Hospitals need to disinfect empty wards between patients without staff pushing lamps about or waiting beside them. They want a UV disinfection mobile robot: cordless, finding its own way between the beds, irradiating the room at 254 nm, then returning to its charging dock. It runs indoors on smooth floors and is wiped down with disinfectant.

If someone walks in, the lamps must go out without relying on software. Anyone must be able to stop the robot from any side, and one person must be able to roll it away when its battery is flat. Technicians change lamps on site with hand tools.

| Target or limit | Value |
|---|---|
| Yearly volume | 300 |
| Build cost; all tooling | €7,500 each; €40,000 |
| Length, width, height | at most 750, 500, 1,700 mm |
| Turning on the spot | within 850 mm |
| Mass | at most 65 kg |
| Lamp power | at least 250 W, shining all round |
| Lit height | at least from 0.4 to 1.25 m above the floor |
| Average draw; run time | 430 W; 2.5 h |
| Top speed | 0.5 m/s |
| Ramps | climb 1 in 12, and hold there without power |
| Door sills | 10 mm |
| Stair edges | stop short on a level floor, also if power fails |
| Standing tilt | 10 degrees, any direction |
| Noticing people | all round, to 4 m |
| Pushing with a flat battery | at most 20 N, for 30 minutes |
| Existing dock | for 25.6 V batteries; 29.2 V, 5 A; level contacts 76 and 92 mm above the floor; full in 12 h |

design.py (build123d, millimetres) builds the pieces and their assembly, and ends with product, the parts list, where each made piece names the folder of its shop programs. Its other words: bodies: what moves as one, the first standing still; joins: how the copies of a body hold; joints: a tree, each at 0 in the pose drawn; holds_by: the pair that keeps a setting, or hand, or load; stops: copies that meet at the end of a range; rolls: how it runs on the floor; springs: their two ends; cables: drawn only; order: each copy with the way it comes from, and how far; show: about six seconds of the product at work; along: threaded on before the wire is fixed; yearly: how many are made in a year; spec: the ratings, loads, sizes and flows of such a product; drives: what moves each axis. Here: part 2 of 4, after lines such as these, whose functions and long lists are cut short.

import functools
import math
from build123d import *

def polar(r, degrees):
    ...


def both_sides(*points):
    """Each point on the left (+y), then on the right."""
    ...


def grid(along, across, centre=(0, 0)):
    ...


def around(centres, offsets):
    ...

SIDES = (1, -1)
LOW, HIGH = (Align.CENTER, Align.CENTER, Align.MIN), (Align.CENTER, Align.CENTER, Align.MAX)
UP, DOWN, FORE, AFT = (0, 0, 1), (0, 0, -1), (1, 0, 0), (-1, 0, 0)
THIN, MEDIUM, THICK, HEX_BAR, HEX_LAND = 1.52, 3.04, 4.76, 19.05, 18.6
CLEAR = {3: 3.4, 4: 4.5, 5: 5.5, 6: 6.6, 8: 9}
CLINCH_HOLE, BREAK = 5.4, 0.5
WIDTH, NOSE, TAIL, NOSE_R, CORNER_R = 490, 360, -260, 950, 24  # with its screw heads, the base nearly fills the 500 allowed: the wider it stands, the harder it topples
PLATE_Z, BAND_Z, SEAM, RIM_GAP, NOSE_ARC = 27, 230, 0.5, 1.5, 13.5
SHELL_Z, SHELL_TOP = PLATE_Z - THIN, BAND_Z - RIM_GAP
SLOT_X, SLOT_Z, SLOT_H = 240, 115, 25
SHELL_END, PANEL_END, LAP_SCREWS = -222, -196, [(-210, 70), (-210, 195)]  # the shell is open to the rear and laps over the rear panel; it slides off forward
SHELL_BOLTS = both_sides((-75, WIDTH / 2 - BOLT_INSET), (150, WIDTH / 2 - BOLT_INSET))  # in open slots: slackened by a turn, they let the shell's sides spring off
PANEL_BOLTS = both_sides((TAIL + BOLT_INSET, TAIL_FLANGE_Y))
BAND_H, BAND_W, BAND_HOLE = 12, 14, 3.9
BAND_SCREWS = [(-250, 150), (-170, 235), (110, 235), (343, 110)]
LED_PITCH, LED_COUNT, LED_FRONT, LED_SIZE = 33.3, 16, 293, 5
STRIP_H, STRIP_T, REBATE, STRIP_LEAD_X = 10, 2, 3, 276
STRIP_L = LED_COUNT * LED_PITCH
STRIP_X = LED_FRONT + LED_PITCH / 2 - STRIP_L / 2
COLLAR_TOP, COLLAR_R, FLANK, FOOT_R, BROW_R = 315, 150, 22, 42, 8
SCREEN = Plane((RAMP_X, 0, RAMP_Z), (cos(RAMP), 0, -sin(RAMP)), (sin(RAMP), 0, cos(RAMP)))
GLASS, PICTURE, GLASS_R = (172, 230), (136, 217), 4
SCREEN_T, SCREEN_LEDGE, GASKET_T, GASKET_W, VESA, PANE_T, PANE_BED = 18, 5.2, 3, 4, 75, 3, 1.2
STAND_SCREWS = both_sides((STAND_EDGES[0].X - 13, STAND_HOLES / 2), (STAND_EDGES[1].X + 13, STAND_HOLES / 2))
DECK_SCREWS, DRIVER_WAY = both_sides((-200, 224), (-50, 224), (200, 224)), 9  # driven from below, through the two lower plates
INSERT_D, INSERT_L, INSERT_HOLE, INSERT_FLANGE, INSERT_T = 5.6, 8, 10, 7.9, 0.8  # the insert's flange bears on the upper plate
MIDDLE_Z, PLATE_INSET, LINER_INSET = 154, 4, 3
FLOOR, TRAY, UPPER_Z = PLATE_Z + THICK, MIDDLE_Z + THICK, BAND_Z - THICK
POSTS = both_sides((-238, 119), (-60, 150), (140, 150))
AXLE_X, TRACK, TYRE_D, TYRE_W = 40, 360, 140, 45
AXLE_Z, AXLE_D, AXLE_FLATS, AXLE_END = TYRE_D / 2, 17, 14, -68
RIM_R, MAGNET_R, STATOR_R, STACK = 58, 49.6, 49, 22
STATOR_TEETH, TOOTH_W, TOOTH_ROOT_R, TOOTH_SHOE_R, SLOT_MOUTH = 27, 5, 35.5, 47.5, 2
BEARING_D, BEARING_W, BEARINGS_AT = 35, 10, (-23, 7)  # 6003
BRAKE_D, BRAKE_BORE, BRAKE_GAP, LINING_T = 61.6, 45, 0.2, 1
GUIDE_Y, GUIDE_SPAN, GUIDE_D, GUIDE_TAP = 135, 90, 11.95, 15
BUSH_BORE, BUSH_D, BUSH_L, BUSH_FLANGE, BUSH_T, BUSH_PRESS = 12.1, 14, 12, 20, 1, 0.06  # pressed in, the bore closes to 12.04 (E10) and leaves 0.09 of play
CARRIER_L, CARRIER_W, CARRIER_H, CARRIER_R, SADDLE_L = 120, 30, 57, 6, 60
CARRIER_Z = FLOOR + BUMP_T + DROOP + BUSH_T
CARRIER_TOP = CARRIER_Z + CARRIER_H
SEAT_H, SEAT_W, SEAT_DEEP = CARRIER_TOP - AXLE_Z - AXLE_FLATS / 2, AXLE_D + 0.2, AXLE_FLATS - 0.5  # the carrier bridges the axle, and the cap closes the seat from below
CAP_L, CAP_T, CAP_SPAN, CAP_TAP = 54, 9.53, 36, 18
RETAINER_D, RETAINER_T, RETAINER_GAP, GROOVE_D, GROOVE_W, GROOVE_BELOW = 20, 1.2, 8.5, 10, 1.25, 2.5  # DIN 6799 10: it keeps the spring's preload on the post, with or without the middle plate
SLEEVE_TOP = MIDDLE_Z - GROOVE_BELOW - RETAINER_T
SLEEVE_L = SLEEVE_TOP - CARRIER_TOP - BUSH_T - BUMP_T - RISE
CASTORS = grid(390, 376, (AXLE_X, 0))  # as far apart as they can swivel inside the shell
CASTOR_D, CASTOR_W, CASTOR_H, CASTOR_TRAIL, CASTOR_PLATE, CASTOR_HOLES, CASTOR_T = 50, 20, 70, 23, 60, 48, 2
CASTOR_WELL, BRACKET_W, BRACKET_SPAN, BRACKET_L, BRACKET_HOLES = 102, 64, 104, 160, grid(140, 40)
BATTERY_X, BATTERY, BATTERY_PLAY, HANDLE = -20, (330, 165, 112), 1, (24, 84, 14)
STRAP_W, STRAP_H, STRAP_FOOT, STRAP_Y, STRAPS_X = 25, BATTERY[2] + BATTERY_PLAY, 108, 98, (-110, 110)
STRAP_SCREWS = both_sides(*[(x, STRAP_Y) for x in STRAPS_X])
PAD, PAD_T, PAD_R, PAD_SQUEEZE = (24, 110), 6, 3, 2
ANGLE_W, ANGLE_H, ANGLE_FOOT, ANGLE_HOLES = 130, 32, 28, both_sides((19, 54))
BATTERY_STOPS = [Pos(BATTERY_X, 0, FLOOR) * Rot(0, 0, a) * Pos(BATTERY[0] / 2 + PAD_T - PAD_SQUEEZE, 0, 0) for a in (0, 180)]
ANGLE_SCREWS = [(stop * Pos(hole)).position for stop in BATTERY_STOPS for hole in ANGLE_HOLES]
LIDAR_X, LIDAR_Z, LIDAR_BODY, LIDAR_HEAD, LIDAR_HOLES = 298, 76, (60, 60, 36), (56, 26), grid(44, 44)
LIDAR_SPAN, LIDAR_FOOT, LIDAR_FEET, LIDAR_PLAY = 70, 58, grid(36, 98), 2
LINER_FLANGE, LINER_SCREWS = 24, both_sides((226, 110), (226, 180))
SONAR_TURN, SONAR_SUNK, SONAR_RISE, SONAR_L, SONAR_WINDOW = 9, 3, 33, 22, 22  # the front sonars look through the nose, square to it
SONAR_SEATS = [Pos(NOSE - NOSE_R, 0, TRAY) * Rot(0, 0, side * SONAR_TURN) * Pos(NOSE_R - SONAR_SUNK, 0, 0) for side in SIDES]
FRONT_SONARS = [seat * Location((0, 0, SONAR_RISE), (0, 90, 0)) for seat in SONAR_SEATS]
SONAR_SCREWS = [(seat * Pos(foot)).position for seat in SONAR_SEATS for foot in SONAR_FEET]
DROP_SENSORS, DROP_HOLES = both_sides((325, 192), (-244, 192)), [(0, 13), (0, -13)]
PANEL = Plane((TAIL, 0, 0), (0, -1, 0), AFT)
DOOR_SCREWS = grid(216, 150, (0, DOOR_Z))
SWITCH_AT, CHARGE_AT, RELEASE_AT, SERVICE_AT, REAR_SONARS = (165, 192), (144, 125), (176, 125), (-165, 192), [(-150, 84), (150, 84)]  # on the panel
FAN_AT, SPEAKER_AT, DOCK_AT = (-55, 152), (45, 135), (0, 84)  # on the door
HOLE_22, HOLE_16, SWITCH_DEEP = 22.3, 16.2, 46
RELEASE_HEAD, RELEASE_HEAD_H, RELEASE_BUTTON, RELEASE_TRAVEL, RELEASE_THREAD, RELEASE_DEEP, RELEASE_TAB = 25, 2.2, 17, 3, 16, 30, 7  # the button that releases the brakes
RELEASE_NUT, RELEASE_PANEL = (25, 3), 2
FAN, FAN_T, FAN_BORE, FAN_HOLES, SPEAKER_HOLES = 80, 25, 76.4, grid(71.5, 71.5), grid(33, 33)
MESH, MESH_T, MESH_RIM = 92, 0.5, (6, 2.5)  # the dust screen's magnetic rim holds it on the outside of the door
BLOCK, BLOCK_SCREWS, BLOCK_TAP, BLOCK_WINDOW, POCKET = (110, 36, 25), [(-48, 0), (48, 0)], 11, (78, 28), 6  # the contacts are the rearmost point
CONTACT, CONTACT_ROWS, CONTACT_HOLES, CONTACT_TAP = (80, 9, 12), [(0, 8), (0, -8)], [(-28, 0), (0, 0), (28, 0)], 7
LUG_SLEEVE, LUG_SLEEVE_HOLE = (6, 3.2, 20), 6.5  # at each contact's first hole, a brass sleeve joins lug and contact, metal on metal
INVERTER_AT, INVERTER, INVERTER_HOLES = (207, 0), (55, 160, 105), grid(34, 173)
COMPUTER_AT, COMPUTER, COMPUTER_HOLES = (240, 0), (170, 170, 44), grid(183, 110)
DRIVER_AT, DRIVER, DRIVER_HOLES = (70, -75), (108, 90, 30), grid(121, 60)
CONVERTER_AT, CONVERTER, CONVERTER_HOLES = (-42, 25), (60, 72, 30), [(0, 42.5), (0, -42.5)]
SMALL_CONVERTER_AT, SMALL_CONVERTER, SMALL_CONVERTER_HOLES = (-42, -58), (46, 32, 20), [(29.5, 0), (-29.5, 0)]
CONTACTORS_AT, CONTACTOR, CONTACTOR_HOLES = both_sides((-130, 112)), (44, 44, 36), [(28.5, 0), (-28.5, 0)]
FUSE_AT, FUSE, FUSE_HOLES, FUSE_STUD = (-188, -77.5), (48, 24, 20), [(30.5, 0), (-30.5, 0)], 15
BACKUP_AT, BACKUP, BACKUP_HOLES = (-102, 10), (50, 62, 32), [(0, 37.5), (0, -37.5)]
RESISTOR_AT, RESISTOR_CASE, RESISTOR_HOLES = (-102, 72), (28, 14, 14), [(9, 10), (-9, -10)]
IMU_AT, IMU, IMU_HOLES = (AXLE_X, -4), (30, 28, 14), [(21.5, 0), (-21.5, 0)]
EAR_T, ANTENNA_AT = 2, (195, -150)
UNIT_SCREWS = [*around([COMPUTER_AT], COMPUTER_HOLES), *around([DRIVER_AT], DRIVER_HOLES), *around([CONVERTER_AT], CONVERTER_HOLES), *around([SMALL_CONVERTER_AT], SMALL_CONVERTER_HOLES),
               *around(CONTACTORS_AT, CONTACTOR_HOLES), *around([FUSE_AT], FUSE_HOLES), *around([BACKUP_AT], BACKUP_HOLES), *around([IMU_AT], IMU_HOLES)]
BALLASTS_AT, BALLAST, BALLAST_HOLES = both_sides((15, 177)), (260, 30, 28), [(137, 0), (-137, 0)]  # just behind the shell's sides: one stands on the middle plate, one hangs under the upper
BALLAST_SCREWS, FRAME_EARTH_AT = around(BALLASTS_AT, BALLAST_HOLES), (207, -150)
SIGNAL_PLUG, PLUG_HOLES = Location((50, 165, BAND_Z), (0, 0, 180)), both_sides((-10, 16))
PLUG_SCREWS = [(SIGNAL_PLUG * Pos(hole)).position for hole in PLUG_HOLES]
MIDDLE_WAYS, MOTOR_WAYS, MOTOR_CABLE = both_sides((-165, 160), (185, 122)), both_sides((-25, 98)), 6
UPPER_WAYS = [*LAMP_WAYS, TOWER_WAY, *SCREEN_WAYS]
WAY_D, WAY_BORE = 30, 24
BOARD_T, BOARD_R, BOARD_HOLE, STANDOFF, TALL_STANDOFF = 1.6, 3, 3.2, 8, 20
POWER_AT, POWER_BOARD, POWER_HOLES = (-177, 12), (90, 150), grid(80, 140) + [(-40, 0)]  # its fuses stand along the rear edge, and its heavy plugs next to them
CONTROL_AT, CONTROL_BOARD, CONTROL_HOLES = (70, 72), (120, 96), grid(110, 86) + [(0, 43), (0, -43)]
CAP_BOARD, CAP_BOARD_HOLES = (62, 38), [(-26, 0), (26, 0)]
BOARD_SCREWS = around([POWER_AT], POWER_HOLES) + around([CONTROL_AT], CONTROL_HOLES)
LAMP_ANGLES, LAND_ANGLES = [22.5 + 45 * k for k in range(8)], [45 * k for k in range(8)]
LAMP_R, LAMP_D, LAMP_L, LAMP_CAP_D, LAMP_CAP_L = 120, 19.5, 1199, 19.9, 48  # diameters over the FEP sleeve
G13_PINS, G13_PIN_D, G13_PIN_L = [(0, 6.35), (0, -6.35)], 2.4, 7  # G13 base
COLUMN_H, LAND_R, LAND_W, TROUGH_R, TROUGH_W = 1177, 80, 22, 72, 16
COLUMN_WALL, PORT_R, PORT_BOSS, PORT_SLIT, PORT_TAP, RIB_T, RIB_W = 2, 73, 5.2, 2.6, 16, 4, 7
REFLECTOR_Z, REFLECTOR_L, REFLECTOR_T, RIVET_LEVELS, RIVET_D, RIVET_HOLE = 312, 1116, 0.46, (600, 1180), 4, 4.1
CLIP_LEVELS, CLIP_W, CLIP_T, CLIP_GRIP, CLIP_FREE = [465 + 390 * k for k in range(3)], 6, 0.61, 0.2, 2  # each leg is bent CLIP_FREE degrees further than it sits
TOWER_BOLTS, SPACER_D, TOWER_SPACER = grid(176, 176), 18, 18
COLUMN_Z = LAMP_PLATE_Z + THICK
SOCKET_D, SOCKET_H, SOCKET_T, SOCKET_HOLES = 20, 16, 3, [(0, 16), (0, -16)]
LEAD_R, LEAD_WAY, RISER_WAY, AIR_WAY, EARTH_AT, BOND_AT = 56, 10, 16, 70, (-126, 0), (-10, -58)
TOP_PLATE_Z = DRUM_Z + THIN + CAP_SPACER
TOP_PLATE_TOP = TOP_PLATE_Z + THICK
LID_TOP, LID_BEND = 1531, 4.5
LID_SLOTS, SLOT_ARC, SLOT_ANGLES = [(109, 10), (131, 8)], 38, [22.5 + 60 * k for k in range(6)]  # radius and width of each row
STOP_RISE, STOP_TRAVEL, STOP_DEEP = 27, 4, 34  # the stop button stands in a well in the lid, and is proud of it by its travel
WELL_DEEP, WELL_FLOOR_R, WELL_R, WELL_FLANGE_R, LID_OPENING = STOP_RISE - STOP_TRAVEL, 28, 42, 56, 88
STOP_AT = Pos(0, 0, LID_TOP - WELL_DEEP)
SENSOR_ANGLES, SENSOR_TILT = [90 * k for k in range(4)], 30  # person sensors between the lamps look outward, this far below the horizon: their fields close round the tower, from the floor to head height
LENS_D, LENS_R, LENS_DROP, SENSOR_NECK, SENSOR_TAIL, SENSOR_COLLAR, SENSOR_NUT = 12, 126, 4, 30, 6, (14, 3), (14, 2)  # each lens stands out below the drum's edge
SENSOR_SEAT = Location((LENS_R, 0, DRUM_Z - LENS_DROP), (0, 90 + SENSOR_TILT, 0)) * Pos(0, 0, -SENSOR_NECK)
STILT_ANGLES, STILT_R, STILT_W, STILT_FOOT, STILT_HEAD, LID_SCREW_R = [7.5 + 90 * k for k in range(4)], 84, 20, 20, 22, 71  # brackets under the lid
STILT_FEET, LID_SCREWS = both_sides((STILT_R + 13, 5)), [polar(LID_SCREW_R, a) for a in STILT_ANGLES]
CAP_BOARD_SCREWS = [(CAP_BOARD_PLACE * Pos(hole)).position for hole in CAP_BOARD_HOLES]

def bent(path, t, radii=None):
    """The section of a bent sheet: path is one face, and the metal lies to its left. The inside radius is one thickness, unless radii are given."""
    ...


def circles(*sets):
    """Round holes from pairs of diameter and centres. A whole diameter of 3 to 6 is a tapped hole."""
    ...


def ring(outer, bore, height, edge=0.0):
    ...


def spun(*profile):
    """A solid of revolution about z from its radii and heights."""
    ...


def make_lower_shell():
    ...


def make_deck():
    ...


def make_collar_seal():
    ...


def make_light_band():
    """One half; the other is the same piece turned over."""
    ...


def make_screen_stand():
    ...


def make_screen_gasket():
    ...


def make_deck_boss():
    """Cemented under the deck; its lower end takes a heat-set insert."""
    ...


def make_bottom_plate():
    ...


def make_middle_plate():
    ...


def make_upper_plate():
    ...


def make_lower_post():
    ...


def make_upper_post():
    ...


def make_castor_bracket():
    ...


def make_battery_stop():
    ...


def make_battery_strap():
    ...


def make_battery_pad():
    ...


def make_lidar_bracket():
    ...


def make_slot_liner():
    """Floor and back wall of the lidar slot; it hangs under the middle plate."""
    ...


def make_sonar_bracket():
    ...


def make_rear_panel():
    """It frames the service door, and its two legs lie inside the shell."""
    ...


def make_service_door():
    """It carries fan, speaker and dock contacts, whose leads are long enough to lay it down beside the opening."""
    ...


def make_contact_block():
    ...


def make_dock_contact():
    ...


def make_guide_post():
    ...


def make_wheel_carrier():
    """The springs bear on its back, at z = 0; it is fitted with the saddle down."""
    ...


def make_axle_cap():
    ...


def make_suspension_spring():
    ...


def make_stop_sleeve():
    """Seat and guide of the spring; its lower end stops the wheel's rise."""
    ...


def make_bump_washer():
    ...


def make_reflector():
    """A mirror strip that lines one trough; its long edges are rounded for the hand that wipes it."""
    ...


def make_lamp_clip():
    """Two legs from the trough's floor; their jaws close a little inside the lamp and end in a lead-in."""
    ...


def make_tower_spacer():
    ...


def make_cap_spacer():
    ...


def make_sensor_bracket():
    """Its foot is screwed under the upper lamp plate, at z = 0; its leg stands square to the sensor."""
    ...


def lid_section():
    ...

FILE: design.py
def lid_slots():
    with BuildSketch() as slots:
        for r, width in LID_SLOTS:
            for a in SLOT_ANGLES:
                SlotArc(Edge.make_circle(r, start_angle=a - SLOT_ARC / 2, end_angle=a + SLOT_ARC / 2), width)
    return slots.sketch


def make_cap_lid():
    with BuildPart() as lid:
        revolve(Plane.XZ * lid_section())
        extrude(lid_slots() + circles((CLEAR[4], LID_SCREWS), (LID_OPENING, [(0, 0)])), 36, dir=DOWN, mode=Mode.SUBTRACT)
    return lid.part


def well_section():
    return bent([(WELL_FLANGE_R, WELL_DEEP - THIN), (WELL_R, WELL_DEEP - THIN), (WELL_FLOOR_R, 0), (0, 0)], THIN, [2 * THIN] * 2)


def make_stop_well():
    with BuildPart() as well:
        revolve(Plane.XZ * well_section())
        Hole(HOLE_16 / 2)
    return well.part


def make_lid_bracket():
    top = LID_TOP - THIN - TOP_PLATE_TOP
    with BuildPart() as bracket:
        with BuildSketch(Plane.XZ):
            add(bent([(STILT_R + STILT_FOOT, THIN), (STILT_R, THIN), (STILT_R, top), (STILT_R - STILT_HEAD, top)], THIN))
        extrude(amount=STILT_W / 2, both=True)
        extrude(circles((CLEAR[3], STILT_FEET), (CLINCH_HOLE, [(LID_SCREW_R, 0)])), top, mode=Mode.SUBTRACT)
    return bracket.part


# Circuit boards

def bare_board(size, holes):
    with BuildPart() as board:
        with BuildSketch():
            RectangleRounded(*size, BOARD_R)
            add(circles((BOARD_HOLE, holes)), mode=Mode.SUBTRACT)
        extrude(amount=BOARD_T)
    return board.part


def make_power_board():
    return bare_board(POWER_BOARD, POWER_HOLES)


def make_controller_board():
    return bare_board(CONTROL_BOARD, CONTROL_HOLES)


def make_cap_board():
    return bare_board(CAP_BOARD, CAP_BOARD_HOLES)


# Bought: hub motor. z points outward along the axle, from the middle of the tyre

def make_hub_axle():
    with BuildPart() as axle:
        r, inner, outer = AXLE_D / 2, BEARINGS_AT[0] + BEARING_W, BEARINGS_AT[1]
        add(spun((3.5, AXLE_END), (r - 1, AXLE_END), (r, AXLE_END + 1), (r, inner), (11, inner), (11, outer), (r, outer), (r, outer + BEARING_W), (0, outer + BEARING_W), (0, -8), (3.5, -8)))
        with Locations(*[(0, side * (AXLE_FLATS / 2 + 2), GUIDE_Y - TRACK / 2) for side in SIDES]):
            Box(AXLE_D, 4, CARRIER_W + 0.4, mode=Mode.SUBTRACT)
    return axle.part


def hub_slots():
    """The winding's room between the stator's parallel teeth."""
    with BuildSketch() as slots:
        Circle(TOOTH_SHOE_R)
        Circle(TOOTH_ROOT_R, mode=Mode.SUBTRACT)
        with PolarLocations(TOOTH_ROOT_R, STATOR_TEETH, 180 / STATOR_TEETH):
            Rectangle(2 * (STATOR_R - TOOTH_ROOT_R), TOOTH_W, mode=Mode.SUBTRACT)
    return slots.sketch


def make_hub_stator():
    with BuildPart() as stator:
        add(spun((11, -5), (31, -5), (31, -STACK / 2), (STATOR_R, -STACK / 2), (STATOR_R, STACK / 2), (31, STACK / 2), (31, 1), (11, 1)))
        extrude(hub_slots(), STACK / 2, both=True, mode=Mode.SUBTRACT)
        with PolarLocations(STATOR_R, STATOR_TEETH):  # each slot opens to the air gap between two shoes
            Box(3 * (STATOR_R - TOOTH_SHOE_R), SLOT_MOUTH, STACK, mode=Mode.SUBTRACT)
    return stator.part


def make_hub_winding():
    with BuildPart() as winding:
        with Locations((0, 0, STACK / 2), (0, 0, -STACK / 2 - 4)):
            add(ring(94, 70, 4))
        extrude(hub_slots(), STACK / 2, both=True)
    return winding.part


def make_hub_magnets():
    with BuildPart() as magnets:
        with Locations((0, 0, -STACK / 2)):
            add(ring(2 * MAGNET_R + 6, 2 * MAGNET_R, STACK))
        with PolarLocations(MAGNET_R, 30):
            Box(4, 1, STACK, mode=Mode.SUBTRACT)
    return magnets.part


def make_hub_rim():
    side, seat, bore, low = TYRE_W / 2, BEARING_D / 2, MAGNET_R + 3, BEARINGS_AT[1]
    return spun((0, side), (RIM_R, side), (RIM_R, -side), (bore + 1, -side), (bore + 1, 4 - side), (bore, 4 - side), (bore, side - 4), (seat + 4, side - 4), (seat + 4, low), (seat, low),
                (seat, low + BEARING_W), (seat - 3, low + BEARING_W), (seat - 3, side - 4), (0, side - 4))


def make_hub_cover():
    side, seat, low = TYRE_W / 2, BEARING_D / 2, BEARINGS_AT[0]
    return spun((15, low - 4), (seat + 4, low - 4), (seat + 6, -side), (MAGNET_R + 4, -side), (MAGNET_R + 4, 4 - side), (seat + 4, 4 - side), (seat + 4, low + BEARING_W), (seat, low + BEARING_W), (seat, low), (15, low))


def make_hub_tyre():
    with BuildPart() as tyre:
        with Locations((0, 0, -TYRE_W / 2)):
            add(ring(TYRE_D, 2 * RIM_R, TYRE_W))
        fillet(tyre.edges().filter_by(GeomType.CIRCLE).group_by(SortBy.RADIUS)[-1], 7)
        with Locations((0, 0, -8), (0, 0, 6)):  # tread grooves
            add(ring(TYRE_D + 2, TYRE_D - 3, 2), mode=Mode.SUBTRACT)
    return tyre.part


def make_hub_bearing_inner():
    return spun((AXLE_D / 2, 0), (11.2, 0), (11.2, 3), (14, 3), (14, 7), (11.2, 7), (11.2, BEARING_W), (AXLE_D / 2, BEARING_W))


def make_hub_bearing_outer():
    return spun((11.6, 0), (BEARING_D / 2, 0), (BEARING_D / 2, BEARING_W), (11.6, BEARING_W), (11.6, 7.03), (14.03, 7.03), (14.03, 2.97), (11.6, 2.97))


def make_hub_seal():
    return spun((AXLE_D / 2 + 0.03, 0), (15, 0), (15, 3.5), (13.5, 3.5), (13.5, 1.2), (AXLE_D / 2 + 0.03, 1.2))


def make_hub_brake():
    """Magnet, springs and armature, on the stator's web; drawn released."""
    face, shoulder = TYRE_W / 2 - 4 - LINING_T - BRAKE_GAP, BEARINGS_AT[1] - 1
    return spun((12, 1), (BRAKE_D / 2, 1), (BRAKE_D / 2, face), (BRAKE_BORE / 2, face), (BRAKE_BORE / 2, shoulder), (12, shoulder))


def make_hub_lining():
    return ring(BRAKE_D, BRAKE_BORE, LINING_T)


def make_hub_encoder():
    return ring(60, 40, 2.5)


def make_hub_code_ring():
    return ring(55, BEARING_D + 8, 5)


# Bought: castor, with the plate's top at z = 0

def make_castor_plate():
    with BuildPart() as plate:
        with BuildSketch():
            RectangleRounded(CASTOR_PLATE, CASTOR_PLATE, 5)
            add(circles((6.2, grid(CASTOR_HOLES, CASTOR_HOLES))), mode=Mode.SUBTRACT)
        extrude(amount=-CASTOR_T)
        add(spun((0, -CASTOR_T), (14.4, -CASTOR_T), (18.4, -5.9), (4, -5.9), (4, -12.1), (5.8, -12.1), (3.6, -14), (0, -14)))  # upper race and king pin
    return plate.part


def make_castor_fork():
    top, axle, hub = -10, CASTOR_D / 2 - CASTOR_H, CASTOR_W + 5
    with BuildPart() as fork:
        with BuildSketch(Plane.YZ):
            add(bent([(hub / 2, -CASTOR_H), (hub / 2, top - CASTOR_T), (-hub / 2, top - CASTOR_T), (-hub / 2, -CASTOR_H)][::-1], CASTOR_T))
        extrude(amount=CASTOR_D, both=True)
        with BuildSketch(Plane.XZ):
            Polygon((20, top), (-20, top), (-CASTOR_TRAIL - 8, axle), (-CASTOR_TRAIL - 4, axle - 8), (-CASTOR_TRAIL + 5, axle - 8), (20, top - 8), align=None)
        extrude(amount=CASTOR_D, both=True, mode=Mode.INTERSECT)
        add(spun((0, top), (20, top), (18.4, top + 4), (0, top + 4)))  # lower race
        with Locations((0, 0, top)):
            Cylinder(4.05, 16, mode=Mode.SUBTRACT)
        with Locations(Location((-CASTOR_TRAIL, 0, axle), (90, 0, 0))):  # riveted axle
            Cylinder(3, hub + 2 * CASTOR_T + 4)
    return fork.part


def make_castor_wheel():
    with BuildPart() as wheel:
        with Locations(Location((-CASTOR_TRAIL, 0, CASTOR_D / 2 - CASTOR_H), (90, 0, 0))):
            Cylinder(CASTOR_D / 2, CASTOR_W)
            fillet(wheel.edges().filter_by(GeomType.CIRCLE), 3)
            Cylinder(7.4, CASTOR_W + 4.6)
            Cylinder(3.05, 2 * CASTOR_W, mode=Mode.SUBTRACT)
    return wheel.part


# Bought: electric units

def cased_unit(size, holes, d=4, fins=0):
    """A case on a foot plate with screw holes; fins: grooves in its top."""
    reach = [max(size[k], 2 * max(abs(h[k]) for h in holes) + 11) for k in (0, 1)]
    with BuildPart() as unit:
        with BuildSketch():
            RectangleRounded(*reach, 3)
            add(circles((CLEAR[d], holes)), mode=Mode.SUBTRACT)
        extrude(amount=EAR_T)
        with BuildSketch():
            RectangleRounded(*size[:2], 3)
        extrude(amount=size[2])
        if fins:
            with Locations((0, 0, size[2])), GridLocations(0, 7, 1, fins):
                Box(size[0] * 0.6, 4, 12, mode=Mode.SUBTRACT)
    return unit.part


def with_sockets(case, sockets, size=(9, 8)):
    """Sinks a keyed socket into the case at each place."""
    with BuildPart() as unit:
        add(case)
        with Locations(*sockets):
            Box(*size, 3, mode=Mode.SUBTRACT)
    return unit.part


def at(x, y, z, up=UP):
    return Location(Plane((x, y, z), z_dir=up))


DRIVER_PORTS = {"minus": -44, "plus": -33, "left": -12, "right": 8, "battery": 23, "CAN": 35, "release": 46}
COMPUTER_PORTS = {"supply": (-70, 1), "host": (-52, 1), "lidar": (-34, 1), "service": (-16, 1), "IMU": (-70, -1), "speaker": (-52, -1), "antenna": (-16, -1), "screen": (2, -1)}
CONTACTOR_STUDS = {"in": (10, -12), "out": (-10, -12), "coil": (0, 12)}
BATTERY_PORTS, BACKUP_PORT = {"plus": -30, "minus": -15, "CAN": 0}, (-16, -20)
INVERTER_PORTS = {"plus": (-20, 1), "minus": (-8, 1), "enable": (4, 1), "left": (-16, -1), "right": (0, -1), "earth": (16, -1)}
BALLAST_LANE, BALLAST_MAINS_Z, BALLAST_LAMPS_Z = 7, 15, (9, 21)
BATTERY_PORT_Z, INVERTER_PORT_Z, COMPUTER_PORT_Z = 120, 110, 16


def make_battery():
    """Handle and sockets are on its rear face."""
    with BuildPart() as battery:
        Box(*BATTERY, align=LOW)
        fillet(battery.edges(), 4)
        with BuildSketch(Plane.XY.offset(BATTERY[2] / 2)):
            with Locations((-BATTERY[0] / 2, 0)):
                RectangleRounded(2 * HANDLE[0], HANDLE[1], 10)
                RectangleRounded(2 * HANDLE[0] - 12, HANDLE[1] - 12, 4, mode=Mode.SUBTRACT)
        extrude(amount=-HANDLE[2])
    return with_sockets(battery.part, [at(-BATTERY[0] / 2, y, BATTERY_PORT_Z - FLOOR, AFT) for y in BATTERY_PORTS.values()])


def make_inverter():
    return with_sockets(cased_unit(INVERTER, INVERTER_HOLES, 5, 19), [at(u, side * INVERTER[1] / 2, INVERTER_PORT_Z - FLOOR, (0, side, 0)) for u, side in INVERTER_PORTS.values()])


def make_computer():
    return with_sockets(cased_unit(COMPUTER, COMPUTER_HOLES, fins=21), [at(u, side * COMPUTER[1] / 2, COMPUTER_PORT_Z, (0, side, 0)) for u, side in COMPUTER_PORTS.values()])


def make_motor_driver():
    return with_sockets(cased_unit(DRIVER, DRIVER_HOLES, fins=8), [(u, DRIVER[1] / 2 - 8, DRIVER[2]) for u in DRIVER_PORTS.values()])


def make_converter():
    return with_sockets(cased_unit(CONVERTER, CONVERTER_HOLES, fins=8), [(-24, -11, CONVERTER[2]), (24, 17, CONVERTER[2]), (24, -11, CONVERTER[2])])


def make_small_converter():
    return with_sockets(cased_unit(SMALL_CONVERTER, SMALL_CONVERTER_HOLES), [(u, v, SMALL_CONVERTER[2]) for u, v in ((-15, 0), (15, -9), (2, -9))])


def make_contactor():
    return with_sockets(cased_unit(CONTACTOR, CONTACTOR_HOLES), [(u, v, CONTACTOR[2]) for u, v in CONTACTOR_STUDS.values()])


def make_main_fuse():
    return with_sockets(cased_unit(FUSE, FUSE_HOLES), [(side * FUSE_STUD, 0, FUSE[2]) for side in SIDES])


def make_backup_pack():
    return with_sockets(cased_unit(BACKUP, BACKUP_HOLES), [(*BACKUP_PORT, BACKUP[2])])


def make_precharge_resistor():
    return cased_unit(RESISTOR_CASE, RESISTOR_HOLES, 3)


def make_inertial_unit():
    return with_sockets(cased_unit(IMU, IMU_HOLES), [(0, 0, IMU[2])])


def make_ballast():
    """Its front end has the mains socket and one to loop on from; its rear end has one for each end of its two lamps."""
    ends = [(1, BALLAST_MAINS_Z), *((-1, z) for z in BALLAST_LAMPS_Z)]
    return with_sockets(cased_unit(BALLAST, BALLAST_HOLES), [at(end * BALLAST[0] / 2, side * BALLAST_LANE, z, (end, 0, 0)) for end, z in ends for side in SIDES])


def make_lidar():
    with BuildPart() as lidar:
        with BuildSketch():
            RectangleRounded(*LIDAR_BODY[:2], 6)
        extrude(amount=LIDAR_BODY[2])
        with Locations((0, 0, LIDAR_BODY[2])):
            Cylinder(LIDAR_HEAD[0] / 2, LIDAR_HEAD[1], align=LOW)
        fillet(lidar.edges().sort_by(Axis.Z)[-1], 3)
        extrude(circles((3, LIDAR_HOLES)), 7, mode=Mode.SUBTRACT)
    return lidar.part


def make_drop_sensor():
    with BuildPart() as sensor:
        add(cased_unit((14, 16, 16), DROP_HOLES, 3))
        Cylinder(4, 3, align=HIGH)  # lens
    return sensor.part


def make_sonar():
    return spun((0, 1.2), (6.5, 1.2), (6.5, 2), (9.5, 2), (10, 0), (8, 0), (8, -SONAR_L), (0, -SONAR_L))


def make_person_sensor():
    """A barrel with its lens at the tip and its thread behind the collar; it looks along z."""
    with BuildPart() as sensor:
        with Locations((0, 0, -SENSOR_TAIL)):
            Cylinder(LENS_D / 2, SENSOR_TAIL + SENSOR_NECK + LENS_D / 2, align=LOW)
        fillet(sensor.edges().sort_by(Axis.Z)[-1], LENS_D / 2 - BREAK)
        Cylinder(SENSOR_COLLAR[0] / 2, SENSOR_COLLAR[1], align=LOW)
    return sensor.part


def make_antenna():
    return spun((0, 0), (20, 0), (20, 9), (17, 12), (0, 12))


def make_screen_case():
    with BuildPart() as case:
        with BuildSketch():
            RectangleRounded(*GLASS, GLASS_R)
        extrude(amount=-SCREEN_LEDGE)
        with BuildSketch(Plane.XY.offset(-SCREEN_LEDGE)):
            RectangleRounded(GLASS[0] + 2 * GASKET_W, GLASS[1] + 2 * GASKET_W, GLASS_R + GASKET_W)
        extrude(amount=-2)
        with Locations((0, 0, -SCREEN_T)):
            Box(GLASS[0] - 12, GLASS[1] - 8, SCREEN_T - SCREEN_LEDGE, align=LOW)
        Box(*(s + 2 * PANE_BED for s in PICTURE), PANE_T + PANE_BED, align=HIGH, mode=Mode.SUBTRACT)
        extrude(Pos(0, 0, -SCREEN_T) * circles((4, grid(VESA, VESA))), 8, mode=Mode.SUBTRACT)
    return case.part


def make_screen_panel():
    with BuildPart() as panel:
        Box(*PICTURE, PANE_T, align=HIGH)
    return panel.part


def make_screen_bed():
    with BuildPart() as bed:
        Box(*(s + 2 * PANE_BED for s in PICTURE), PANE_T + PANE_BED, align=HIGH)
        add(make_screen_panel(), mode=Mode.SUBTRACT)
    return bed.part


def make_light_strip():
    with BuildPart() as strip:
        Box(STRIP_L, STRIP_H, STRIP_T, align=LOW)
    return strip.part


def make_strip_led():
    with BuildPart() as led:
        with BuildSketch():
            RectangleRounded(LED_SIZE, LED_SIZE, 1)
        extrude(amount=REBATE - STRIP_T)
    return led.part


def make_lamp_tube():
    return ring(LAMP_D, LAMP_D - 2.5, LAMP_L - 2 * LAMP_CAP_L)


def make_lamp_base():
    with BuildPart() as base:
        Cylinder(LAMP_CAP_D / 2, LAMP_CAP_L, align=LOW)
        chamfer(base.edges().sort_by(Axis.Z)[0], BREAK)
        extrude(circles((G13_PIN_D, G13_PINS)), -G13_PIN_L)
    return base.part


def make_lamp_socket():
    with BuildPart() as socket:
        with BuildSketch():
            SlotOverall(41, SOCKET_D + 3, rotation=90)
            add(circles((CLEAR[3], SOCKET_HOLES)), mode=Mode.SUBTRACT)
        extrude(amount=SOCKET_T)
        Cylinder(SOCKET_D / 2, SOCKET_H, align=HIGH)
        extrude(Pos(0, 0, SOCKET_T) * circles((G13_PIN_D + 0.05, G13_PINS)), -G13_PIN_L - 2, mode=Mode.SUBTRACT)
        with Locations(*[(u, v, SOCKET_T) for u, v in G13_PINS]):  # funnels that find the pins
            Cone(G13_PIN_D / 2, G13_PIN_D / 2 + 2, 2, align=HIGH, mode=Mode.SUBTRACT)
    return socket.part


def make_tower_socket():
    with BuildPart() as socket:
        with Locations((-10, 0, 0)):
            add(cased_unit((20, 22, 17), [(0, y) for _, y in PLUG_HOLES], 3))
        with Locations((-5, 0, 9)):
            Box(10, 16, 10, mode=Mode.SUBTRACT)
    return socket.part


def make_tower_plug():
    with BuildPart() as plug:
        with Locations((11, 0, 9)):
            Box(22, 22, 16)
        with Locations((-4.5, 0, 9)):
            Box(9, 16, 10)
    return plug.part


def make_fan_frame():
    """The air leaves at z = 0."""
    with BuildPart() as frame:
        with BuildSketch():
            RectangleRounded(FAN, FAN, 4)
            add(circles((FAN_BORE, [(0, 0)]), (4.3, FAN_HOLES)), mode=Mode.SUBTRACT)
        extrude(amount=FAN_T)
        with BuildSketch():  # motor and its struts
            Circle(17.5)
            Rectangle(FAN - 2, 4)
            Rectangle(4, FAN - 2)
        extrude(amount=3)
        Cylinder(1.5, 18, align=LOW)
    return frame.part


def make_fan_rotor():
    with BuildPart() as rotor:
        with Locations((0, 0, 3.4)):
            Cylinder(17.5, FAN_T - 4, align=LOW)
        with PolarLocations(26.5, 7), Locations(Location((0, 0, 14), (50, 0, 0))):
            Box(20, 20, 1.2)
        Cylinder(1.55, 18.2, align=LOW, mode=Mode.SUBTRACT)
    return rotor.part


def make_fan_screen():
    width, height = MESH_RIM
    with BuildPart() as mesh:
        with BuildSketch():
            RectangleRounded(MESH, MESH, 4)
        extrude(amount=height + MESH_T)
        Box(MESH - 2 * width, MESH - 2 * width, height, align=LOW, mode=Mode.SUBTRACT)
        with BuildSketch():
            with GridLocations(8, 8, 9, 9):
                Rectangle(7, 7)
        extrude(amount=height + MESH_T, mode=Mode.SUBTRACT)
    return mesh.part


def make_speaker():
    with BuildPart() as speaker:
        with BuildSketch():
            RectangleRounded(40, 40, 3.5)
            add(circles((3.2, SPEAKER_HOLES)), mode=Mode.SUBTRACT)
        extrude(amount=-2)
        add(spun((0, -2), (18.3, -2), (12, -10), (15, -10), (15, -20), (0, -20)))
        add(spun((0, 0), (16.5, 0), (5, -6), (0, -4.5)), mode=Mode.SUBTRACT)  # cone
    return speaker.part


def make_stop_body():
    return spun((0, 0), (6.7, 0), (6.7, 5), (9, 5), (10, 4), (10, 0), (8, 0), (8, -9.5), (0, -9.5))


def make_stop_head():
    with BuildPart() as head:
        add(spun((0, STOP_TRAVEL), (6.55, STOP_TRAVEL), (6.55, 13), (15, 13), (15, STOP_RISE), (0, STOP_RISE)))
        fillet(head.edges().filter_by(GeomType.CIRCLE).sort_by(Axis.Z)[-1], 7)
    return head.part


def make_stop_contacts():
    with BuildPart() as contacts:
        with Locations((0, 0, -9.5)):
            Box(20, 20, 6, align=HIGH)
        with Locations((0, 0, -15.5)), GridLocations(8.8, 0, 2, 1):
            Box(8.5, 17.8, STOP_DEEP - 15.5, align=HIGH)
    return contacts.part


def make_main_switch():
    with BuildPart() as switch:
        with Locations((0, 0, -THIN)):
            Box(40, 40, SWITCH_DEEP, align=HIGH)
            Cylinder(11, 12, align=LOW)
            Box(6, 20, 28, align=LOW)  # grip
    return switch.part


def make_release_body():
    with BuildPart() as body:
        add(spun((0, -RELEASE_DEEP), (10, -RELEASE_DEEP), (10, -RELEASE_THREAD), (11, -RELEASE_THREAD), (11, 0), (RELEASE_HEAD / 2, 0), (RELEASE_HEAD / 2, RELEASE_HEAD_H), (0, RELEASE_HEAD_H)))
        chamfer(body.edges().sort_by(Axis.Z)[-1], 0.8)
        with Locations(*[(u, v, -RELEASE_DEEP) for u, v in [(0, 0), *(polar(5.5, 90 * k) for k in range(4))]]):
            Box(0.5, 2.8, RELEASE_TAB, align=HIGH)
        with Locations((0, 0, RELEASE_HEAD_H)):
            Cylinder(9.7, 0.5, mode=Mode.SUBTRACT)  # light ring
            Cylinder(RELEASE_BUTTON / 2 + 0.1, RELEASE_TRAVEL + 2.6, align=HIGH, mode=Mode.SUBTRACT)
    return body.part


def make_release_button():
    with BuildPart() as button:
        with Locations((0, 0, RELEASE_HEAD_H - 2.5)):
            Cylinder(RELEASE_BUTTON / 2, 2.8, align=LOW)
        fillet(button.edges().sort_by(Axis.Z)[-1], 0.25)
    return button.part


def make_release_nut():
    with BuildPart() as nut:
        with BuildSketch(Plane.XY.offset(-RELEASE_PANEL)):
            RegularPolygon(RELEASE_NUT[0] / 2, 6, major_radius=False)
            Circle(11.04, mode=Mode.SUBTRACT)
        extrude(amount=-RELEASE_NUT[1])
    return nut.part

def make_charge_socket():
    with BuildPart() as socket:
        add(spun((0, -4), (6.3, -4), (6.3, 6), (8, 6), (8, 2), (9.5, 2), (9.5, 0), (8, 0), (8, -12), (0, -12)))
        extrude(circles((2.4, [(3, 0), (-3, 0)])), 4, both=True)
    return socket.part


def make_service_socket():
    with BuildPart() as socket:
        add(spun((0, 3), (13.5, 3), (14, 0), (11, 0), (11, -28), (0, -28)))
        Box(12, 10, 24, mode=Mode.SUBTRACT)
    return socket.part


def ring_nut(d):
    with BuildPart() as nut:
        add(ring(d + 7, d, 5))
        with PolarLocations(d / 2 + 3.5, 12):
            Cylinder(1.2, 5, align=LOW, mode=Mode.SUBTRACT)
    return nut.part


def make_sensor_nut():
    r, lead_in, (flats, height) = LENS_D / 2, 0.2, SENSOR_NUT
    with BuildPart() as nut:
        add(spun((r + lead_in, 0), (0.58 * flats, 0), (0.58 * flats, height - 0.052 * flats), (0.49 * flats, height), (r + lead_in, height), (r, height - lead_in), (r, lead_in)))
        with BuildSketch():
            RegularPolygon(flats / 2, 6, major_radius=False)
        extrude(amount=height, mode=Mode.INTERSECT)
    return nut.part


def ring_terminal(d):
    with BuildPart() as lug:
        with BuildSketch():
            Circle(d + 0.3)
            Rectangle(10, 3.6, align=(Align.MIN, Align.CENTER))
            Circle(d / 2 + 0.15, mode=Mode.SUBTRACT)
        extrude(amount=0.8)
        with Locations(Location((8, 0, 2.1), (0, 90, 0))):
            Cylinder(2, 8, align=LOW)
    return lug.part


def grommet(hole, bore, t):
    """It sits in a plate that lies from z = 0 to t."""
    rim, lip = hole / 2 + 2.5, hole / 2 + 0.7
    return spun((bore / 2, -2), (hole / 2 - 0.3, -2), (lip, -0.5), (lip, 0), (hole / 2, 0), (hole / 2, t), (rim, t), (rim, t + 2), (bore / 2, t + 2))


def make_bush():
    r, low = (BUSH_D + BUSH_PRESS) / 2, BUSH_T - BUSH_L
    return spun((BUSH_BORE / 2, low), (r - 0.45, low), (r, low + 0.8), (r, 0), (BUSH_FLANGE / 2, 0), (BUSH_FLANGE / 2, BUSH_T), (BUSH_BORE / 2, BUSH_T))


# Bought: fasteners

@functools.cache
def button_screw(d, length):
    """ISO 7380."""
    r, h, key = {3: (2.85, 1.65, 2), 4: (3.8, 2.2, 2.5), 5: (4.75, 2.75, 3), 6: (5.25, 3.3, 4), 8: (7, 4.4, 5)}[d]
    with BuildPart() as screw:
        with BuildSketch(Plane.XZ):
            with BuildLine():
                Polyline((0.65 * key, h), (0, h), (0, -length), (d / 2 - 0.4, -length), (d / 2, 0.4 - length), (d / 2, 0), (r, 0), (r, 0.15 * h))
                RadiusArc((r, 0.15 * h), (0.65 * key, h), -1.2 * r)
            make_face()
        revolve()
        with BuildSketch(Plane.XY.offset(h)):
            RegularPolygon(key / 2, 6, major_radius=False)
        extrude(amount=-0.6 * h, mode=Mode.SUBTRACT)
    return screw.part


@functools.cache
def lock_nut(d):
    """ISO 10511."""
    flats, h, tall = {3: (5.5, 2.4, 3.9), 4: (7, 3.2, 5), 8: (13, 6.8, 9.2)}[d]
    with BuildPart() as nut:
        with BuildSketch():
            RegularPolygon(flats / 2, 6, major_radius=False)
        extrude(amount=h)
        Cylinder(0.46 * flats, tall, align=LOW)
        Hole(d / 2)
    return nut.part


def make_spring_retainer():
    """DIN 6799; it is open toward +x."""
    with BuildPart() as clip:
        add(ring(RETAINER_D, GROOVE_D, RETAINER_T))
        Box(RETAINER_D, RETAINER_GAP, RETAINER_T, align=(Align.MIN, Align.CENTER, Align.MIN), mode=Mode.SUBTRACT)
    return clip.part


def make_clinch_nut():
    return spun((2, -0.9), (CLINCH_HOLE / 2, -0.9), (CLINCH_HOLE / 2, 0), (3.95, 0), (3.95, 2), (2, 2))


def make_insert():
    body, top = INSERT_D / 2, INSERT_FLANGE / 2
    return spun((2, 0), (top, 0), (top, INSERT_T), (body, INSERT_T), (body, INSERT_L), (2, INSERT_L))


def hexagon_bolt(length):
    """ISO 4017 M4."""
    with BuildPart() as bolt:
        with BuildSketch():
            RegularPolygon(3.5, 6, major_radius=False)
        extrude(amount=2.8)
        Cylinder(2, length, align=HIGH)
        chamfer(bolt.edges().sort_by(Axis.Z)[0], 0.4)
    return bolt.part


def make_rivet():
    """A dome-head blind rivet as set, with the end of its mandrel in it."""
    r, grip = RIVET_D / 2, REFLECTOR_T + COLUMN_WALL
    with BuildPart() as rivet:
        with BuildSketch(Plane.XZ):
            with BuildLine():
                Polyline((1.2, 1.7), (1.2, 0.5), (0, 0.5), (0, -grip - 5.6), (1.2, -grip - 5.6), (2.2, -grip - 4), (2.9, -grip - 1.6), (2.9, -grip), (r, -grip), (r, 0), (4.2, 0), (4.2, 0.6))
                RadiusArc((4.2, 0.6), (1.2, 1.7), -7)
            make_face()
        revolve()
    return rivet.part


def standoff(length):
    with BuildPart() as post:
        with BuildSketch():
            RegularPolygon(2.75, 6, major_radius=False)
        extrude(amount=length)
        Cylinder(1.5, 6, align=HIGH)
        with Locations((0, 0, length)):
            Cylinder(1.5, 6, align=HIGH, mode=Mode.SUBTRACT)
    return post.part


# Places of the copies

def on(points, z, up=UP):
    return [at(*tuple(p)[:2], z, up) for p in points]


def on_panel(points, out=0.0, inward=False):
    return [PANEL.location * Location((u, v, out), (180 * inward, 0, 0)) for u, v in points]


def on_door(points, out=0.0, inward=False):
    return on_panel(points, out + THIN, inward)


def turned(angles, *places):
    return [Rot(0, 0, a) * p for a in angles for p in places]


def within(frames, *places):
    return [f * p for f in frames for p in places]


OVER = Rot(180, 0, 0)
HUBS = [Location((AXLE_X, side * TRACK / 2, AXLE_Z), (-90 * side, 0, 0)) for side in SIDES]
CARRIERS = on(both_sides((AXLE_X, GUIDE_Y)), CARRIER_TOP, DOWN)
GUIDE_ROWS = [(AXLE_X + u, side * GUIDE_Y) for side in SIDES for u in (GUIDE_SPAN / 2, -GUIDE_SPAN / 2)]
STRIPS = [Location((0, side * (WIDTH / 2 - REBATE), BAND_Z + BAND_H / 2), (-90 * side, 0, 0)) for side in SIDES]
LOWER_SOCKETS = turned(LAMP_ANGLES, Pos(LAMP_R, 0, COLUMN_Z))
UPPER_SOCKETS = turned(LAMP_ANGLES, Pos(LAMP_R, 0, TOP_PLATE_TOP + SOCKET_T) * OVER)
EARTH_STUDS = [Pos(*EARTH_AT, COLUMN_Z) * Rot(0, 0, 180), Pos(*BOND_AT, COLUMN_Z), Pos(*BOND_AT, TOP_PLATE_Z) * OVER, Pos(*FRAME_EARTH_AT, MIDDLE_Z) * Rot(0, 0, 90) * OVER]
CLIPS = [Rot(0, 0, a) * Pos(TROUGH_R + REFLECTOR_T, 0, z) for z in CLIP_LEVELS for a in LAMP_ANGLES]
BALLASTS = [*(Pos(x, y, TRAY) for x, y in BALLASTS_AT), *(Pos(x, y, UPPER_Z) * OVER for x, y in BALLASTS_AT)]
PERSON_SENSORS = turned(SENSOR_ANGLES, SENSOR_SEAT)
(RELEASE,) = on_panel([RELEASE_AT])
FANS = [*on_door([FAN_AT], -THIN - FAN_T), Pos(0, 0, TOP_PLATE_Z) * OVER]
SONARS = [*FRONT_SONARS, *on_panel(REAR_SONARS)]
LAPS = [at(x, side * WIDTH / 2, z, (0, side, 0)) for side in SIDES for x, z in LAP_SCREWS]
LUG_SCREWS, CONTACT_SCREWS = (around(around([DOCK_AT], CONTACT_ROWS), holes) for holes in (CONTACT_HOLES[:1], CONTACT_HOLES[1:]))
LUG_SEAT = BLOCK[2] - POCKET - LUG_SLEEVE[2]
BEHIND = Location((0, 0, -THIN), (180, 0, 0))

if __name__ == "__main__":
    lower_post, upper_post, guide_post, castor_bracket, carrier, axle_cap = make_lower_post(), make_upper_post(), make_guide_post(), make_castor_bracket(), make_wheel_carrier(), make_axle_cap()
    bush, bump_washer, spring, sleeve, strap, pad, band, boss = make_bush(), make_bump_washer(), make_suspension_spring(), make_stop_sleeve(), make_battery_strap(), make_battery_pad(), make_light_band(), make_deck_boss()
    axle, stator, winding, magnets, rim, cover, tyre = make_hub_axle(), make_hub_stator(), make_hub_winding(), make_hub_magnets(), make_hub_rim(), make_hub_cover(), make_hub_tyre()
    inner_ring, outer_ring, seal, encoder, code_ring, brake, lining = make_hub_bearing_inner(), make_hub_bearing_outer(), make_hub_seal(), make_hub_encoder(), make_hub_code_ring(), make_hub_brake(), make_hub_lining()
    castor_plate, castor_fork, castor_wheel, fan_frame, fan_rotor = make_castor_plate(), make_castor_fork(), make_castor_wheel(), make_fan_frame(), make_fan_rotor()
    drop_sensor, sonar, person_sensor, contactor, ballast, contact = make_drop_sensor(), make_sonar(), make_person_sensor(), make_contactor(), make_ballast(), make_dock_contact()
    strip, led, tube, lamp_base, socket, clip, lid_bracket = make_light_strip(), make_strip_led(), make_lamp_tube(), make_lamp_base(), make_lamp_socket(), make_lamp_clip(), make_lid_bracket()
    battery_stop, sonar_bracket, reflector, rivet, insert, shell_bolt, guide_washer = make_battery_stop(), make_sonar_bracket(), make_reflector(), make_rivet(), make_insert(), hexagon_bolt(8), ring(12, 6.4, 1.6)
    tower_spacer, cap_spacer, clinch_nut, retainer, sensor_bracket, sensor_nut = make_tower_spacer(), make_cap_spacer(), make_clinch_nut(), make_spring_retainer(), make_sensor_bracket(), make_sensor_nut()
    small_nut, large_nut, dock_lug, short_standoff, tall_standoff, small_washer, large_washer = ring_nut(16), ring_nut(22), ring_terminal(3), standoff(STANDOFF), standoff(TALL_STANDOFF), ring(9, 4.3, 0.8), ring(16, 8.4, 1.6)
    plate_grommet, riser_grommet, lead_grommet, cable_grip = grommet(WAY_D, WAY_BORE, THICK), grommet(RISER_WAY, 12, THICK), grommet(LEAD_WAY, 7, THICK), grommet(RISER_WAY, MOTOR_CABLE, THICK)
    assembly = Compound(children=[
        Pos(0, 0, PLATE_Z) * make_bottom_plate(),  # Bottom plate-1
        *[p * lower_post for p in on(POSTS, FLOOR)],  # Lower post
        *[p * button_screw(8, 20) for p in on(POSTS, PLATE_Z, DOWN) + on(POSTS, BAND_Z)],  # Post screw
        *[p * castor_bracket for p in on(CASTORS, FLOOR)],  # Castor bracket
        *[p * button_screw(5, 10) for p in on(around(CASTORS, BRACKET_HOLES), FLOOR + THICK)],  # Bracket screw
        *[p * castor_plate for p in on(CASTORS, CASTOR_H)],  # Castor plate
        *[p * castor_fork for p in on(CASTORS, CASTOR_H)],  # Castor fork
        *[p * castor_wheel for p in on(CASTORS, CASTOR_H)],  # Castor wheel
        *[p * button_screw(5, 8) for p in on(around(CASTORS, grid(CASTOR_HOLES, CASTOR_HOLES)), CASTOR_H - CASTOR_T, DOWN)],  # Castor screw
        *[p * guide_post for p in on(GUIDE_ROWS, FLOOR)],  # Guide post
        *[p * guide_washer for p in on(GUIDE_ROWS, PLATE_Z, DOWN) + on(GUIDE_ROWS, TRAY)],  # Guide washer
        *[p * button_screw(6, 16) for p in on(GUIDE_ROWS, PLATE_Z - 1.6, DOWN) + on(GUIDE_ROWS, TRAY + 1.6)],  # Guide screw
        *[p * bump_washer for p in on(GUIDE_ROWS, FLOOR) + on(GUIDE_ROWS, CARRIER_TOP + BUSH_T)],  # Bump washer
        *[p * carrier for p in CARRIERS],  # Wheel carrier
        *[p * bush for p in on(GUIDE_ROWS, CARRIER_Z, DOWN) + on(GUIDE_ROWS, CARRIER_TOP)],  # Guide bush
        *[p * axle_cap for p in within(CARRIERS, Pos(0, 0, SEAT_H + AXLE_FLATS))],  # Axle cap
        *[p * button_screw(6, 25) for p in within(CARRIERS, *on([(CAP_SPAN / 2, 0), (-CAP_SPAN / 2, 0)], SEAT_H + AXLE_FLATS + CAP_T))],  # Axle screw
        *[p * spring for p in on(GUIDE_ROWS, CARRIER_TOP)],  # Suspension spring
        *[p * sleeve for p in on(GUIDE_ROWS, SLEEVE_TOP - SLEEVE_L)],  # Stop sleeve
        *[Pos(x, y, SLEEVE_TOP) * retainer for x, y in GUIDE_ROWS],  # Spring retainer
        *[p * axle for p in HUBS],  # Hub motor axle
        *[p * stator for p in HUBS],  # Hub motor stator
        *[p * winding for p in HUBS],  # Hub motor winding
        *[p * encoder for p in within(HUBS, Pos(0, 0, -7.5))],  # Hub motor encoder
        *[p * brake for p in HUBS],  # Hub motor brake
        *[p * inner_ring for p in within(HUBS, *[Pos(0, 0, z) for z in BEARINGS_AT])],  # Hub bearing inner ring
        *[p * outer_ring for p in within(HUBS, *[Pos(0, 0, z) for z in BEARINGS_AT])],  # Hub bearing outer ring
        *[p * magnets for p in HUBS],  # Hub motor rotor
        *[p * rim for p in HUBS],  # Hub motor rim
        *[p * cover for p in HUBS],  # Hub motor cover
        *[p * lining for p in within(HUBS, Pos(0, 0, TYRE_W / 2 - 4 - LINING_T))],  # Hub motor brake lining
        *[p * code_ring for p in within(HUBS, Pos(0, 0, -13.5))],  # Hub motor code ring
        *[p * seal for p in within(HUBS, Pos(0, 0, BEARINGS_AT[0] - 4))],  # Hub motor seal
        *[p * tyre for p in HUBS],  # Tyre
        Pos(BATTERY_X, 0, FLOOR) * make_battery(),  # Battery-1
        *[p * battery_stop for p in BATTERY_STOPS],  # Battery stop
        *[p * pad for p in within(BATTERY_STOPS, Location((0, 0, ANGLE_H - 1 - PAD[0] / 2), (0, -90, 0)))],  # Battery pad
        *[p * button_screw(5, 8) for p in on(ANGLE_SCREWS, FLOOR + MEDIUM)],  # Battery screw
        *[Pos(x, 0, FLOOR) * strap for x in STRAPS_X],  # Battery strap
        *[p * button_screw(5, 8) for p in on(STRAP_SCREWS, FLOOR + THIN)],  # Strap screw
        Pos(*INVERTER_AT, FLOOR) * make_inverter(),  # Inverter-1
        *[p * button_screw(5, 8) for p in on(around([INVERTER_AT], INVERTER_HOLES), FLOOR + EAR_T) + on(around([(LIDAR_X, 0)], LIDAR_FEET), FLOOR + THIN)],  # Floor screw
        Pos(LIDAR_X, 0, FLOOR) * make_lidar_bracket(),  # Lidar bracket-1
        Pos(LIDAR_X, 0, LIDAR_Z) * make_lidar(),  # Lidar-1
        *[p * button_screw(3, 6) for p in on(around([(LIDAR_X, 0)], LIDAR_HOLES), LIDAR_Z - THIN, DOWN)],  # Lidar screw
        *[p * drop_sensor for p in on(DROP_SENSORS, FLOOR)],  # Drop sensor
        *[p * button_screw(3, 6) for p in on(around(DROP_SENSORS, DROP_HOLES), FLOOR + EAR_T)],  # Drop sensor screw
        *[p * clinch_nut for p in within(LAPS, Pos(0, 0, -2 * THIN) * OVER) + on(LID_SCREWS, LID_TOP - 2 * THIN, DOWN) + on(STAND_SCREWS, BAND_Z + THIN) + on_panel(DOOR_SCREWS, -THIN, True)],  # Clinch nut
        Pos(0, 0, MIDDLE_Z) * make_middle_plate(),  # Middle plate-1
        *[p * plate_grommet for p in on(MIDDLE_WAYS, MIDDLE_Z) + on(UPPER_WAYS, UPPER_Z)],  # Plate grommet
        *[p * cable_grip for p in on(MOTOR_WAYS, MIDDLE_Z)],  # Motor cable grommet
        Pos(0, 0, SLOT_Z) * make_slot_liner(),  # Slot liner-1
        *[p * button_screw(4, 6) for p in on(LINER_SCREWS, MIDDLE_Z - THIN, DOWN)],  # Liner screw
        *[p * sonar_bracket for p in SONAR_SEATS],  # Sonar bracket
        *[p * button_screw(4, 6) for p in on(SONAR_SCREWS, TRAY + THIN)],  # Sonar screw
        *[p * sonar for p in SONARS],  # Sonar
        *[p * small_nut for p in within([*SONARS, *on_panel([CHARGE_AT]), STOP_AT], BEHIND)],  # Small ring nut
        Pos(*COMPUTER_AT, TRAY) * make_computer(),  # Computer-1
        Pos(*DRIVER_AT, TRAY) * make_motor_driver(),  # Motor driver-1
        Pos(*CONVERTER_AT, TRAY) * make_converter(),  # Converter-1
        Pos(*SMALL_CONVERTER_AT, TRAY) * make_small_converter(),  # Small converter-1
        *[Pos(x, y, TRAY) * Rot(0, 0, 180 * (y < 0)) * contactor for x, y in CONTACTORS_AT],  # Contactor
        Pos(*FUSE_AT, TRAY) * make_main_fuse(),  # Main fuse-1
        Pos(*BACKUP_AT, TRAY) * make_backup_pack(),  # Back-up pack-1
        Pos(*IMU_AT, TRAY) * make_inertial_unit(),  # Inertial unit-1
        *[p * button_screw(4, 6) for p in on(UNIT_SCREWS, TRAY + EAR_T)],  # Unit screw
        Pos(*RESISTOR_AT, TRAY) * make_precharge_resistor(),  # Precharge resistor-1
        *[p * button_screw(3, 6) for p in on(around([RESISTOR_AT], RESISTOR_HOLES), TRAY + EAR_T)],  # Resistor screw
        *[p * short_standoff for p in on(BOARD_SCREWS, TRAY)],  # Board standoff
        Pos(*POWER_AT, TRAY + STANDOFF) * make_power_board(),  # Power board-1
        Pos(*CONTROL_AT, TRAY + STANDOFF) * make_controller_board(),  # Controller board-1
        *[p * button_screw(3, 6) for p in on(BOARD_SCREWS, TRAY + STANDOFF + BOARD_T) + on(CAP_BOARD_SCREWS, TOP_PLATE_TOP + TALL_STANDOFF + BOARD_T)],  # Board screw
        *[p * upper_post for p in on(POSTS, TRAY)],  # Upper post
        Pos(0, 0, UPPER_Z) * make_upper_plate(),  # Upper plate-1
        *[p * ballast for p in BALLASTS],  # Ballast
        *[p * button_screw(4, 6) for p in within(BALLASTS, *on(BALLAST_HOLES, EAR_T))],  # Ballast screw
        SIGNAL_PLUG * make_tower_socket(),  # Signal socket-1
        SIGNAL_PLUG * make_tower_plug(),  # Signal plug-1
        *[p * button_screw(3, 6) for p in on(PLUG_SCREWS, BAND_Z + EAR_T)],  # Plug screw
        Pos(*ANTENNA_AT, BAND_Z) * make_antenna(),  # Antenna-1
        *[p * band for p in (Pos(0, 0, BAND_Z), Pos(0, 0, BAND_Z + BAND_H) * OVER)],  # Light band
        *[p * button_screw(3, 16) for p in on(both_sides(*BAND_SCREWS), BAND_Z + BAND_H)],  # Band screw
        *[p * strip for p in within(STRIPS, Pos(STRIP_X, 0, 0))],  # Light strip
        *[p * led for p in within(STRIPS, *[Pos(LED_FRONT - k * LED_PITCH, 0, STRIP_T) for k in range(LED_COUNT)])],  # Strip LED
        Pos(0, 0, BAND_Z) * make_screen_stand(),  # Screen stand-1
        *[p * button_screw(4, 10) for p in on(STAND_SCREWS, UPPER_Z, DOWN)],  # Stand screw
        SCREEN.location * make_screen_case(),  # Touch screen-1
        SCREEN.location * make_screen_panel(),  # Touch screen glass-1
        SCREEN.location * make_screen_bed(),  # Touch screen bed-1
        *[p * button_screw(4, 6) for p in within([SCREEN.location], *on(grid(VESA, VESA), -SCREEN_T - THIN, DOWN))],  # Screen screw
        SCREEN.offset(-SCREEN_LEDGE).location * make_screen_gasket(),  # Screen gasket-1
        *[p * boss for p in on(DECK_SCREWS, BAND_Z + INSERT_T)],  # Deck boss
        *[p * insert for p in on(DECK_SCREWS, BAND_Z)],  # Deck insert
        Pos(0, 0, 0) * make_deck(),  # Deck-1
        *[p * button_screw(4, 12) for p in on(DECK_SCREWS, UPPER_Z, DOWN)],  # Deck screw
        Pos(0, 0, COLLAR_TOP) * make_collar_seal(),  # Collar seal-1
        Pos(0, 0, 0) * make_lower_shell(),  # Lower shell-1
        Pos(0, 0, 0) * make_rear_panel(),  # Rear panel-1
        *[p * small_washer for p in on(SHELL_BOLTS + PANEL_BOLTS, SHELL_Z, DOWN)],  # Shell washer
        *[p * shell_bolt for p in on(SHELL_BOLTS + PANEL_BOLTS, SHELL_Z - 0.8, DOWN)],  # Shell bolt
        *[p * button_screw(4, 6) for p in LAPS],  # Panel screw
        *[p * make_main_switch() for p in on_panel([SWITCH_AT])],  # Main switch
        *[p * make_charge_socket() for p in on_panel([CHARGE_AT])],  # Charge socket
        *[p * make_service_socket() for p in on_panel([SERVICE_AT])],  # Service socket
        *[p * large_nut for p in within(on_panel([SERVICE_AT]), BEHIND) + on_panel([SWITCH_AT])],  # Large ring nut
        RELEASE * make_release_body(),  # Brake release body-1
        RELEASE * make_release_button(),  # Brake release button-1
        RELEASE * Location((0, 0, RELEASE_PANEL - THIN), (0, 0, 90)) * make_release_nut(),  # Brake release nut-1
        PANEL.location * make_service_door(),  # Service door-1
        *[p * button_screw(4, 6) for p in on_door(DOOR_SCREWS)],  # Door screw
        *[p * make_speaker() for p in on_door([SPEAKER_AT], -THIN)],  # Speaker
        *[p * button_screw(3, 8) for p in on_door(around([SPEAKER_AT], SPEAKER_HOLES))],  # Speaker screw
        *[p * lock_nut(3) for p in on_door(around([SPEAKER_AT], SPEAKER_HOLES), -THIN - 2, True)],  # Speaker nut
        *[p * make_fan_screen() for p in on_door([FAN_AT])],  # Dust screen
        *[p * fan_frame for p in FANS],  # Fan frame
        *[p * fan_rotor for p in FANS],  # Fan rotor
        *[p * button_screw(4, 35) for p in on_door(around([FAN_AT], FAN_HOLES))],  # Rear fan screw
        *[p * lock_nut(4) for p in on_door(around([FAN_AT], FAN_HOLES), -THIN - FAN_T, True)],  # Fan nut
        *[p * make_contact_block() for p in on_door([DOCK_AT])],  # Contact block
        *[p * button_screw(4, 10) for p in on_door(around([DOCK_AT], BLOCK_SCREWS), -THIN, True)],  # Block screw
        *[p * contact for p in on_door(around([DOCK_AT], CONTACT_ROWS), BLOCK[2] - POCKET)],  # Dock contact
        *[p * ring(*LUG_SLEEVE) for p in on_door(LUG_SCREWS, LUG_SEAT)],  # Lug sleeve
        *[p * dock_lug for p in on_door(LUG_SCREWS, LUG_SEAT, True)],  # Dock lug
        *[p * button_screw(3, 25) for p in on_door(LUG_SCREWS, LUG_SEAT - 0.8, True) + on_door(CONTACT_SCREWS, 0, True)],  # Contact screw
        *[p * tower_spacer for p in on(TOWER_BOLTS, BAND_Z)],  # Tower spacer
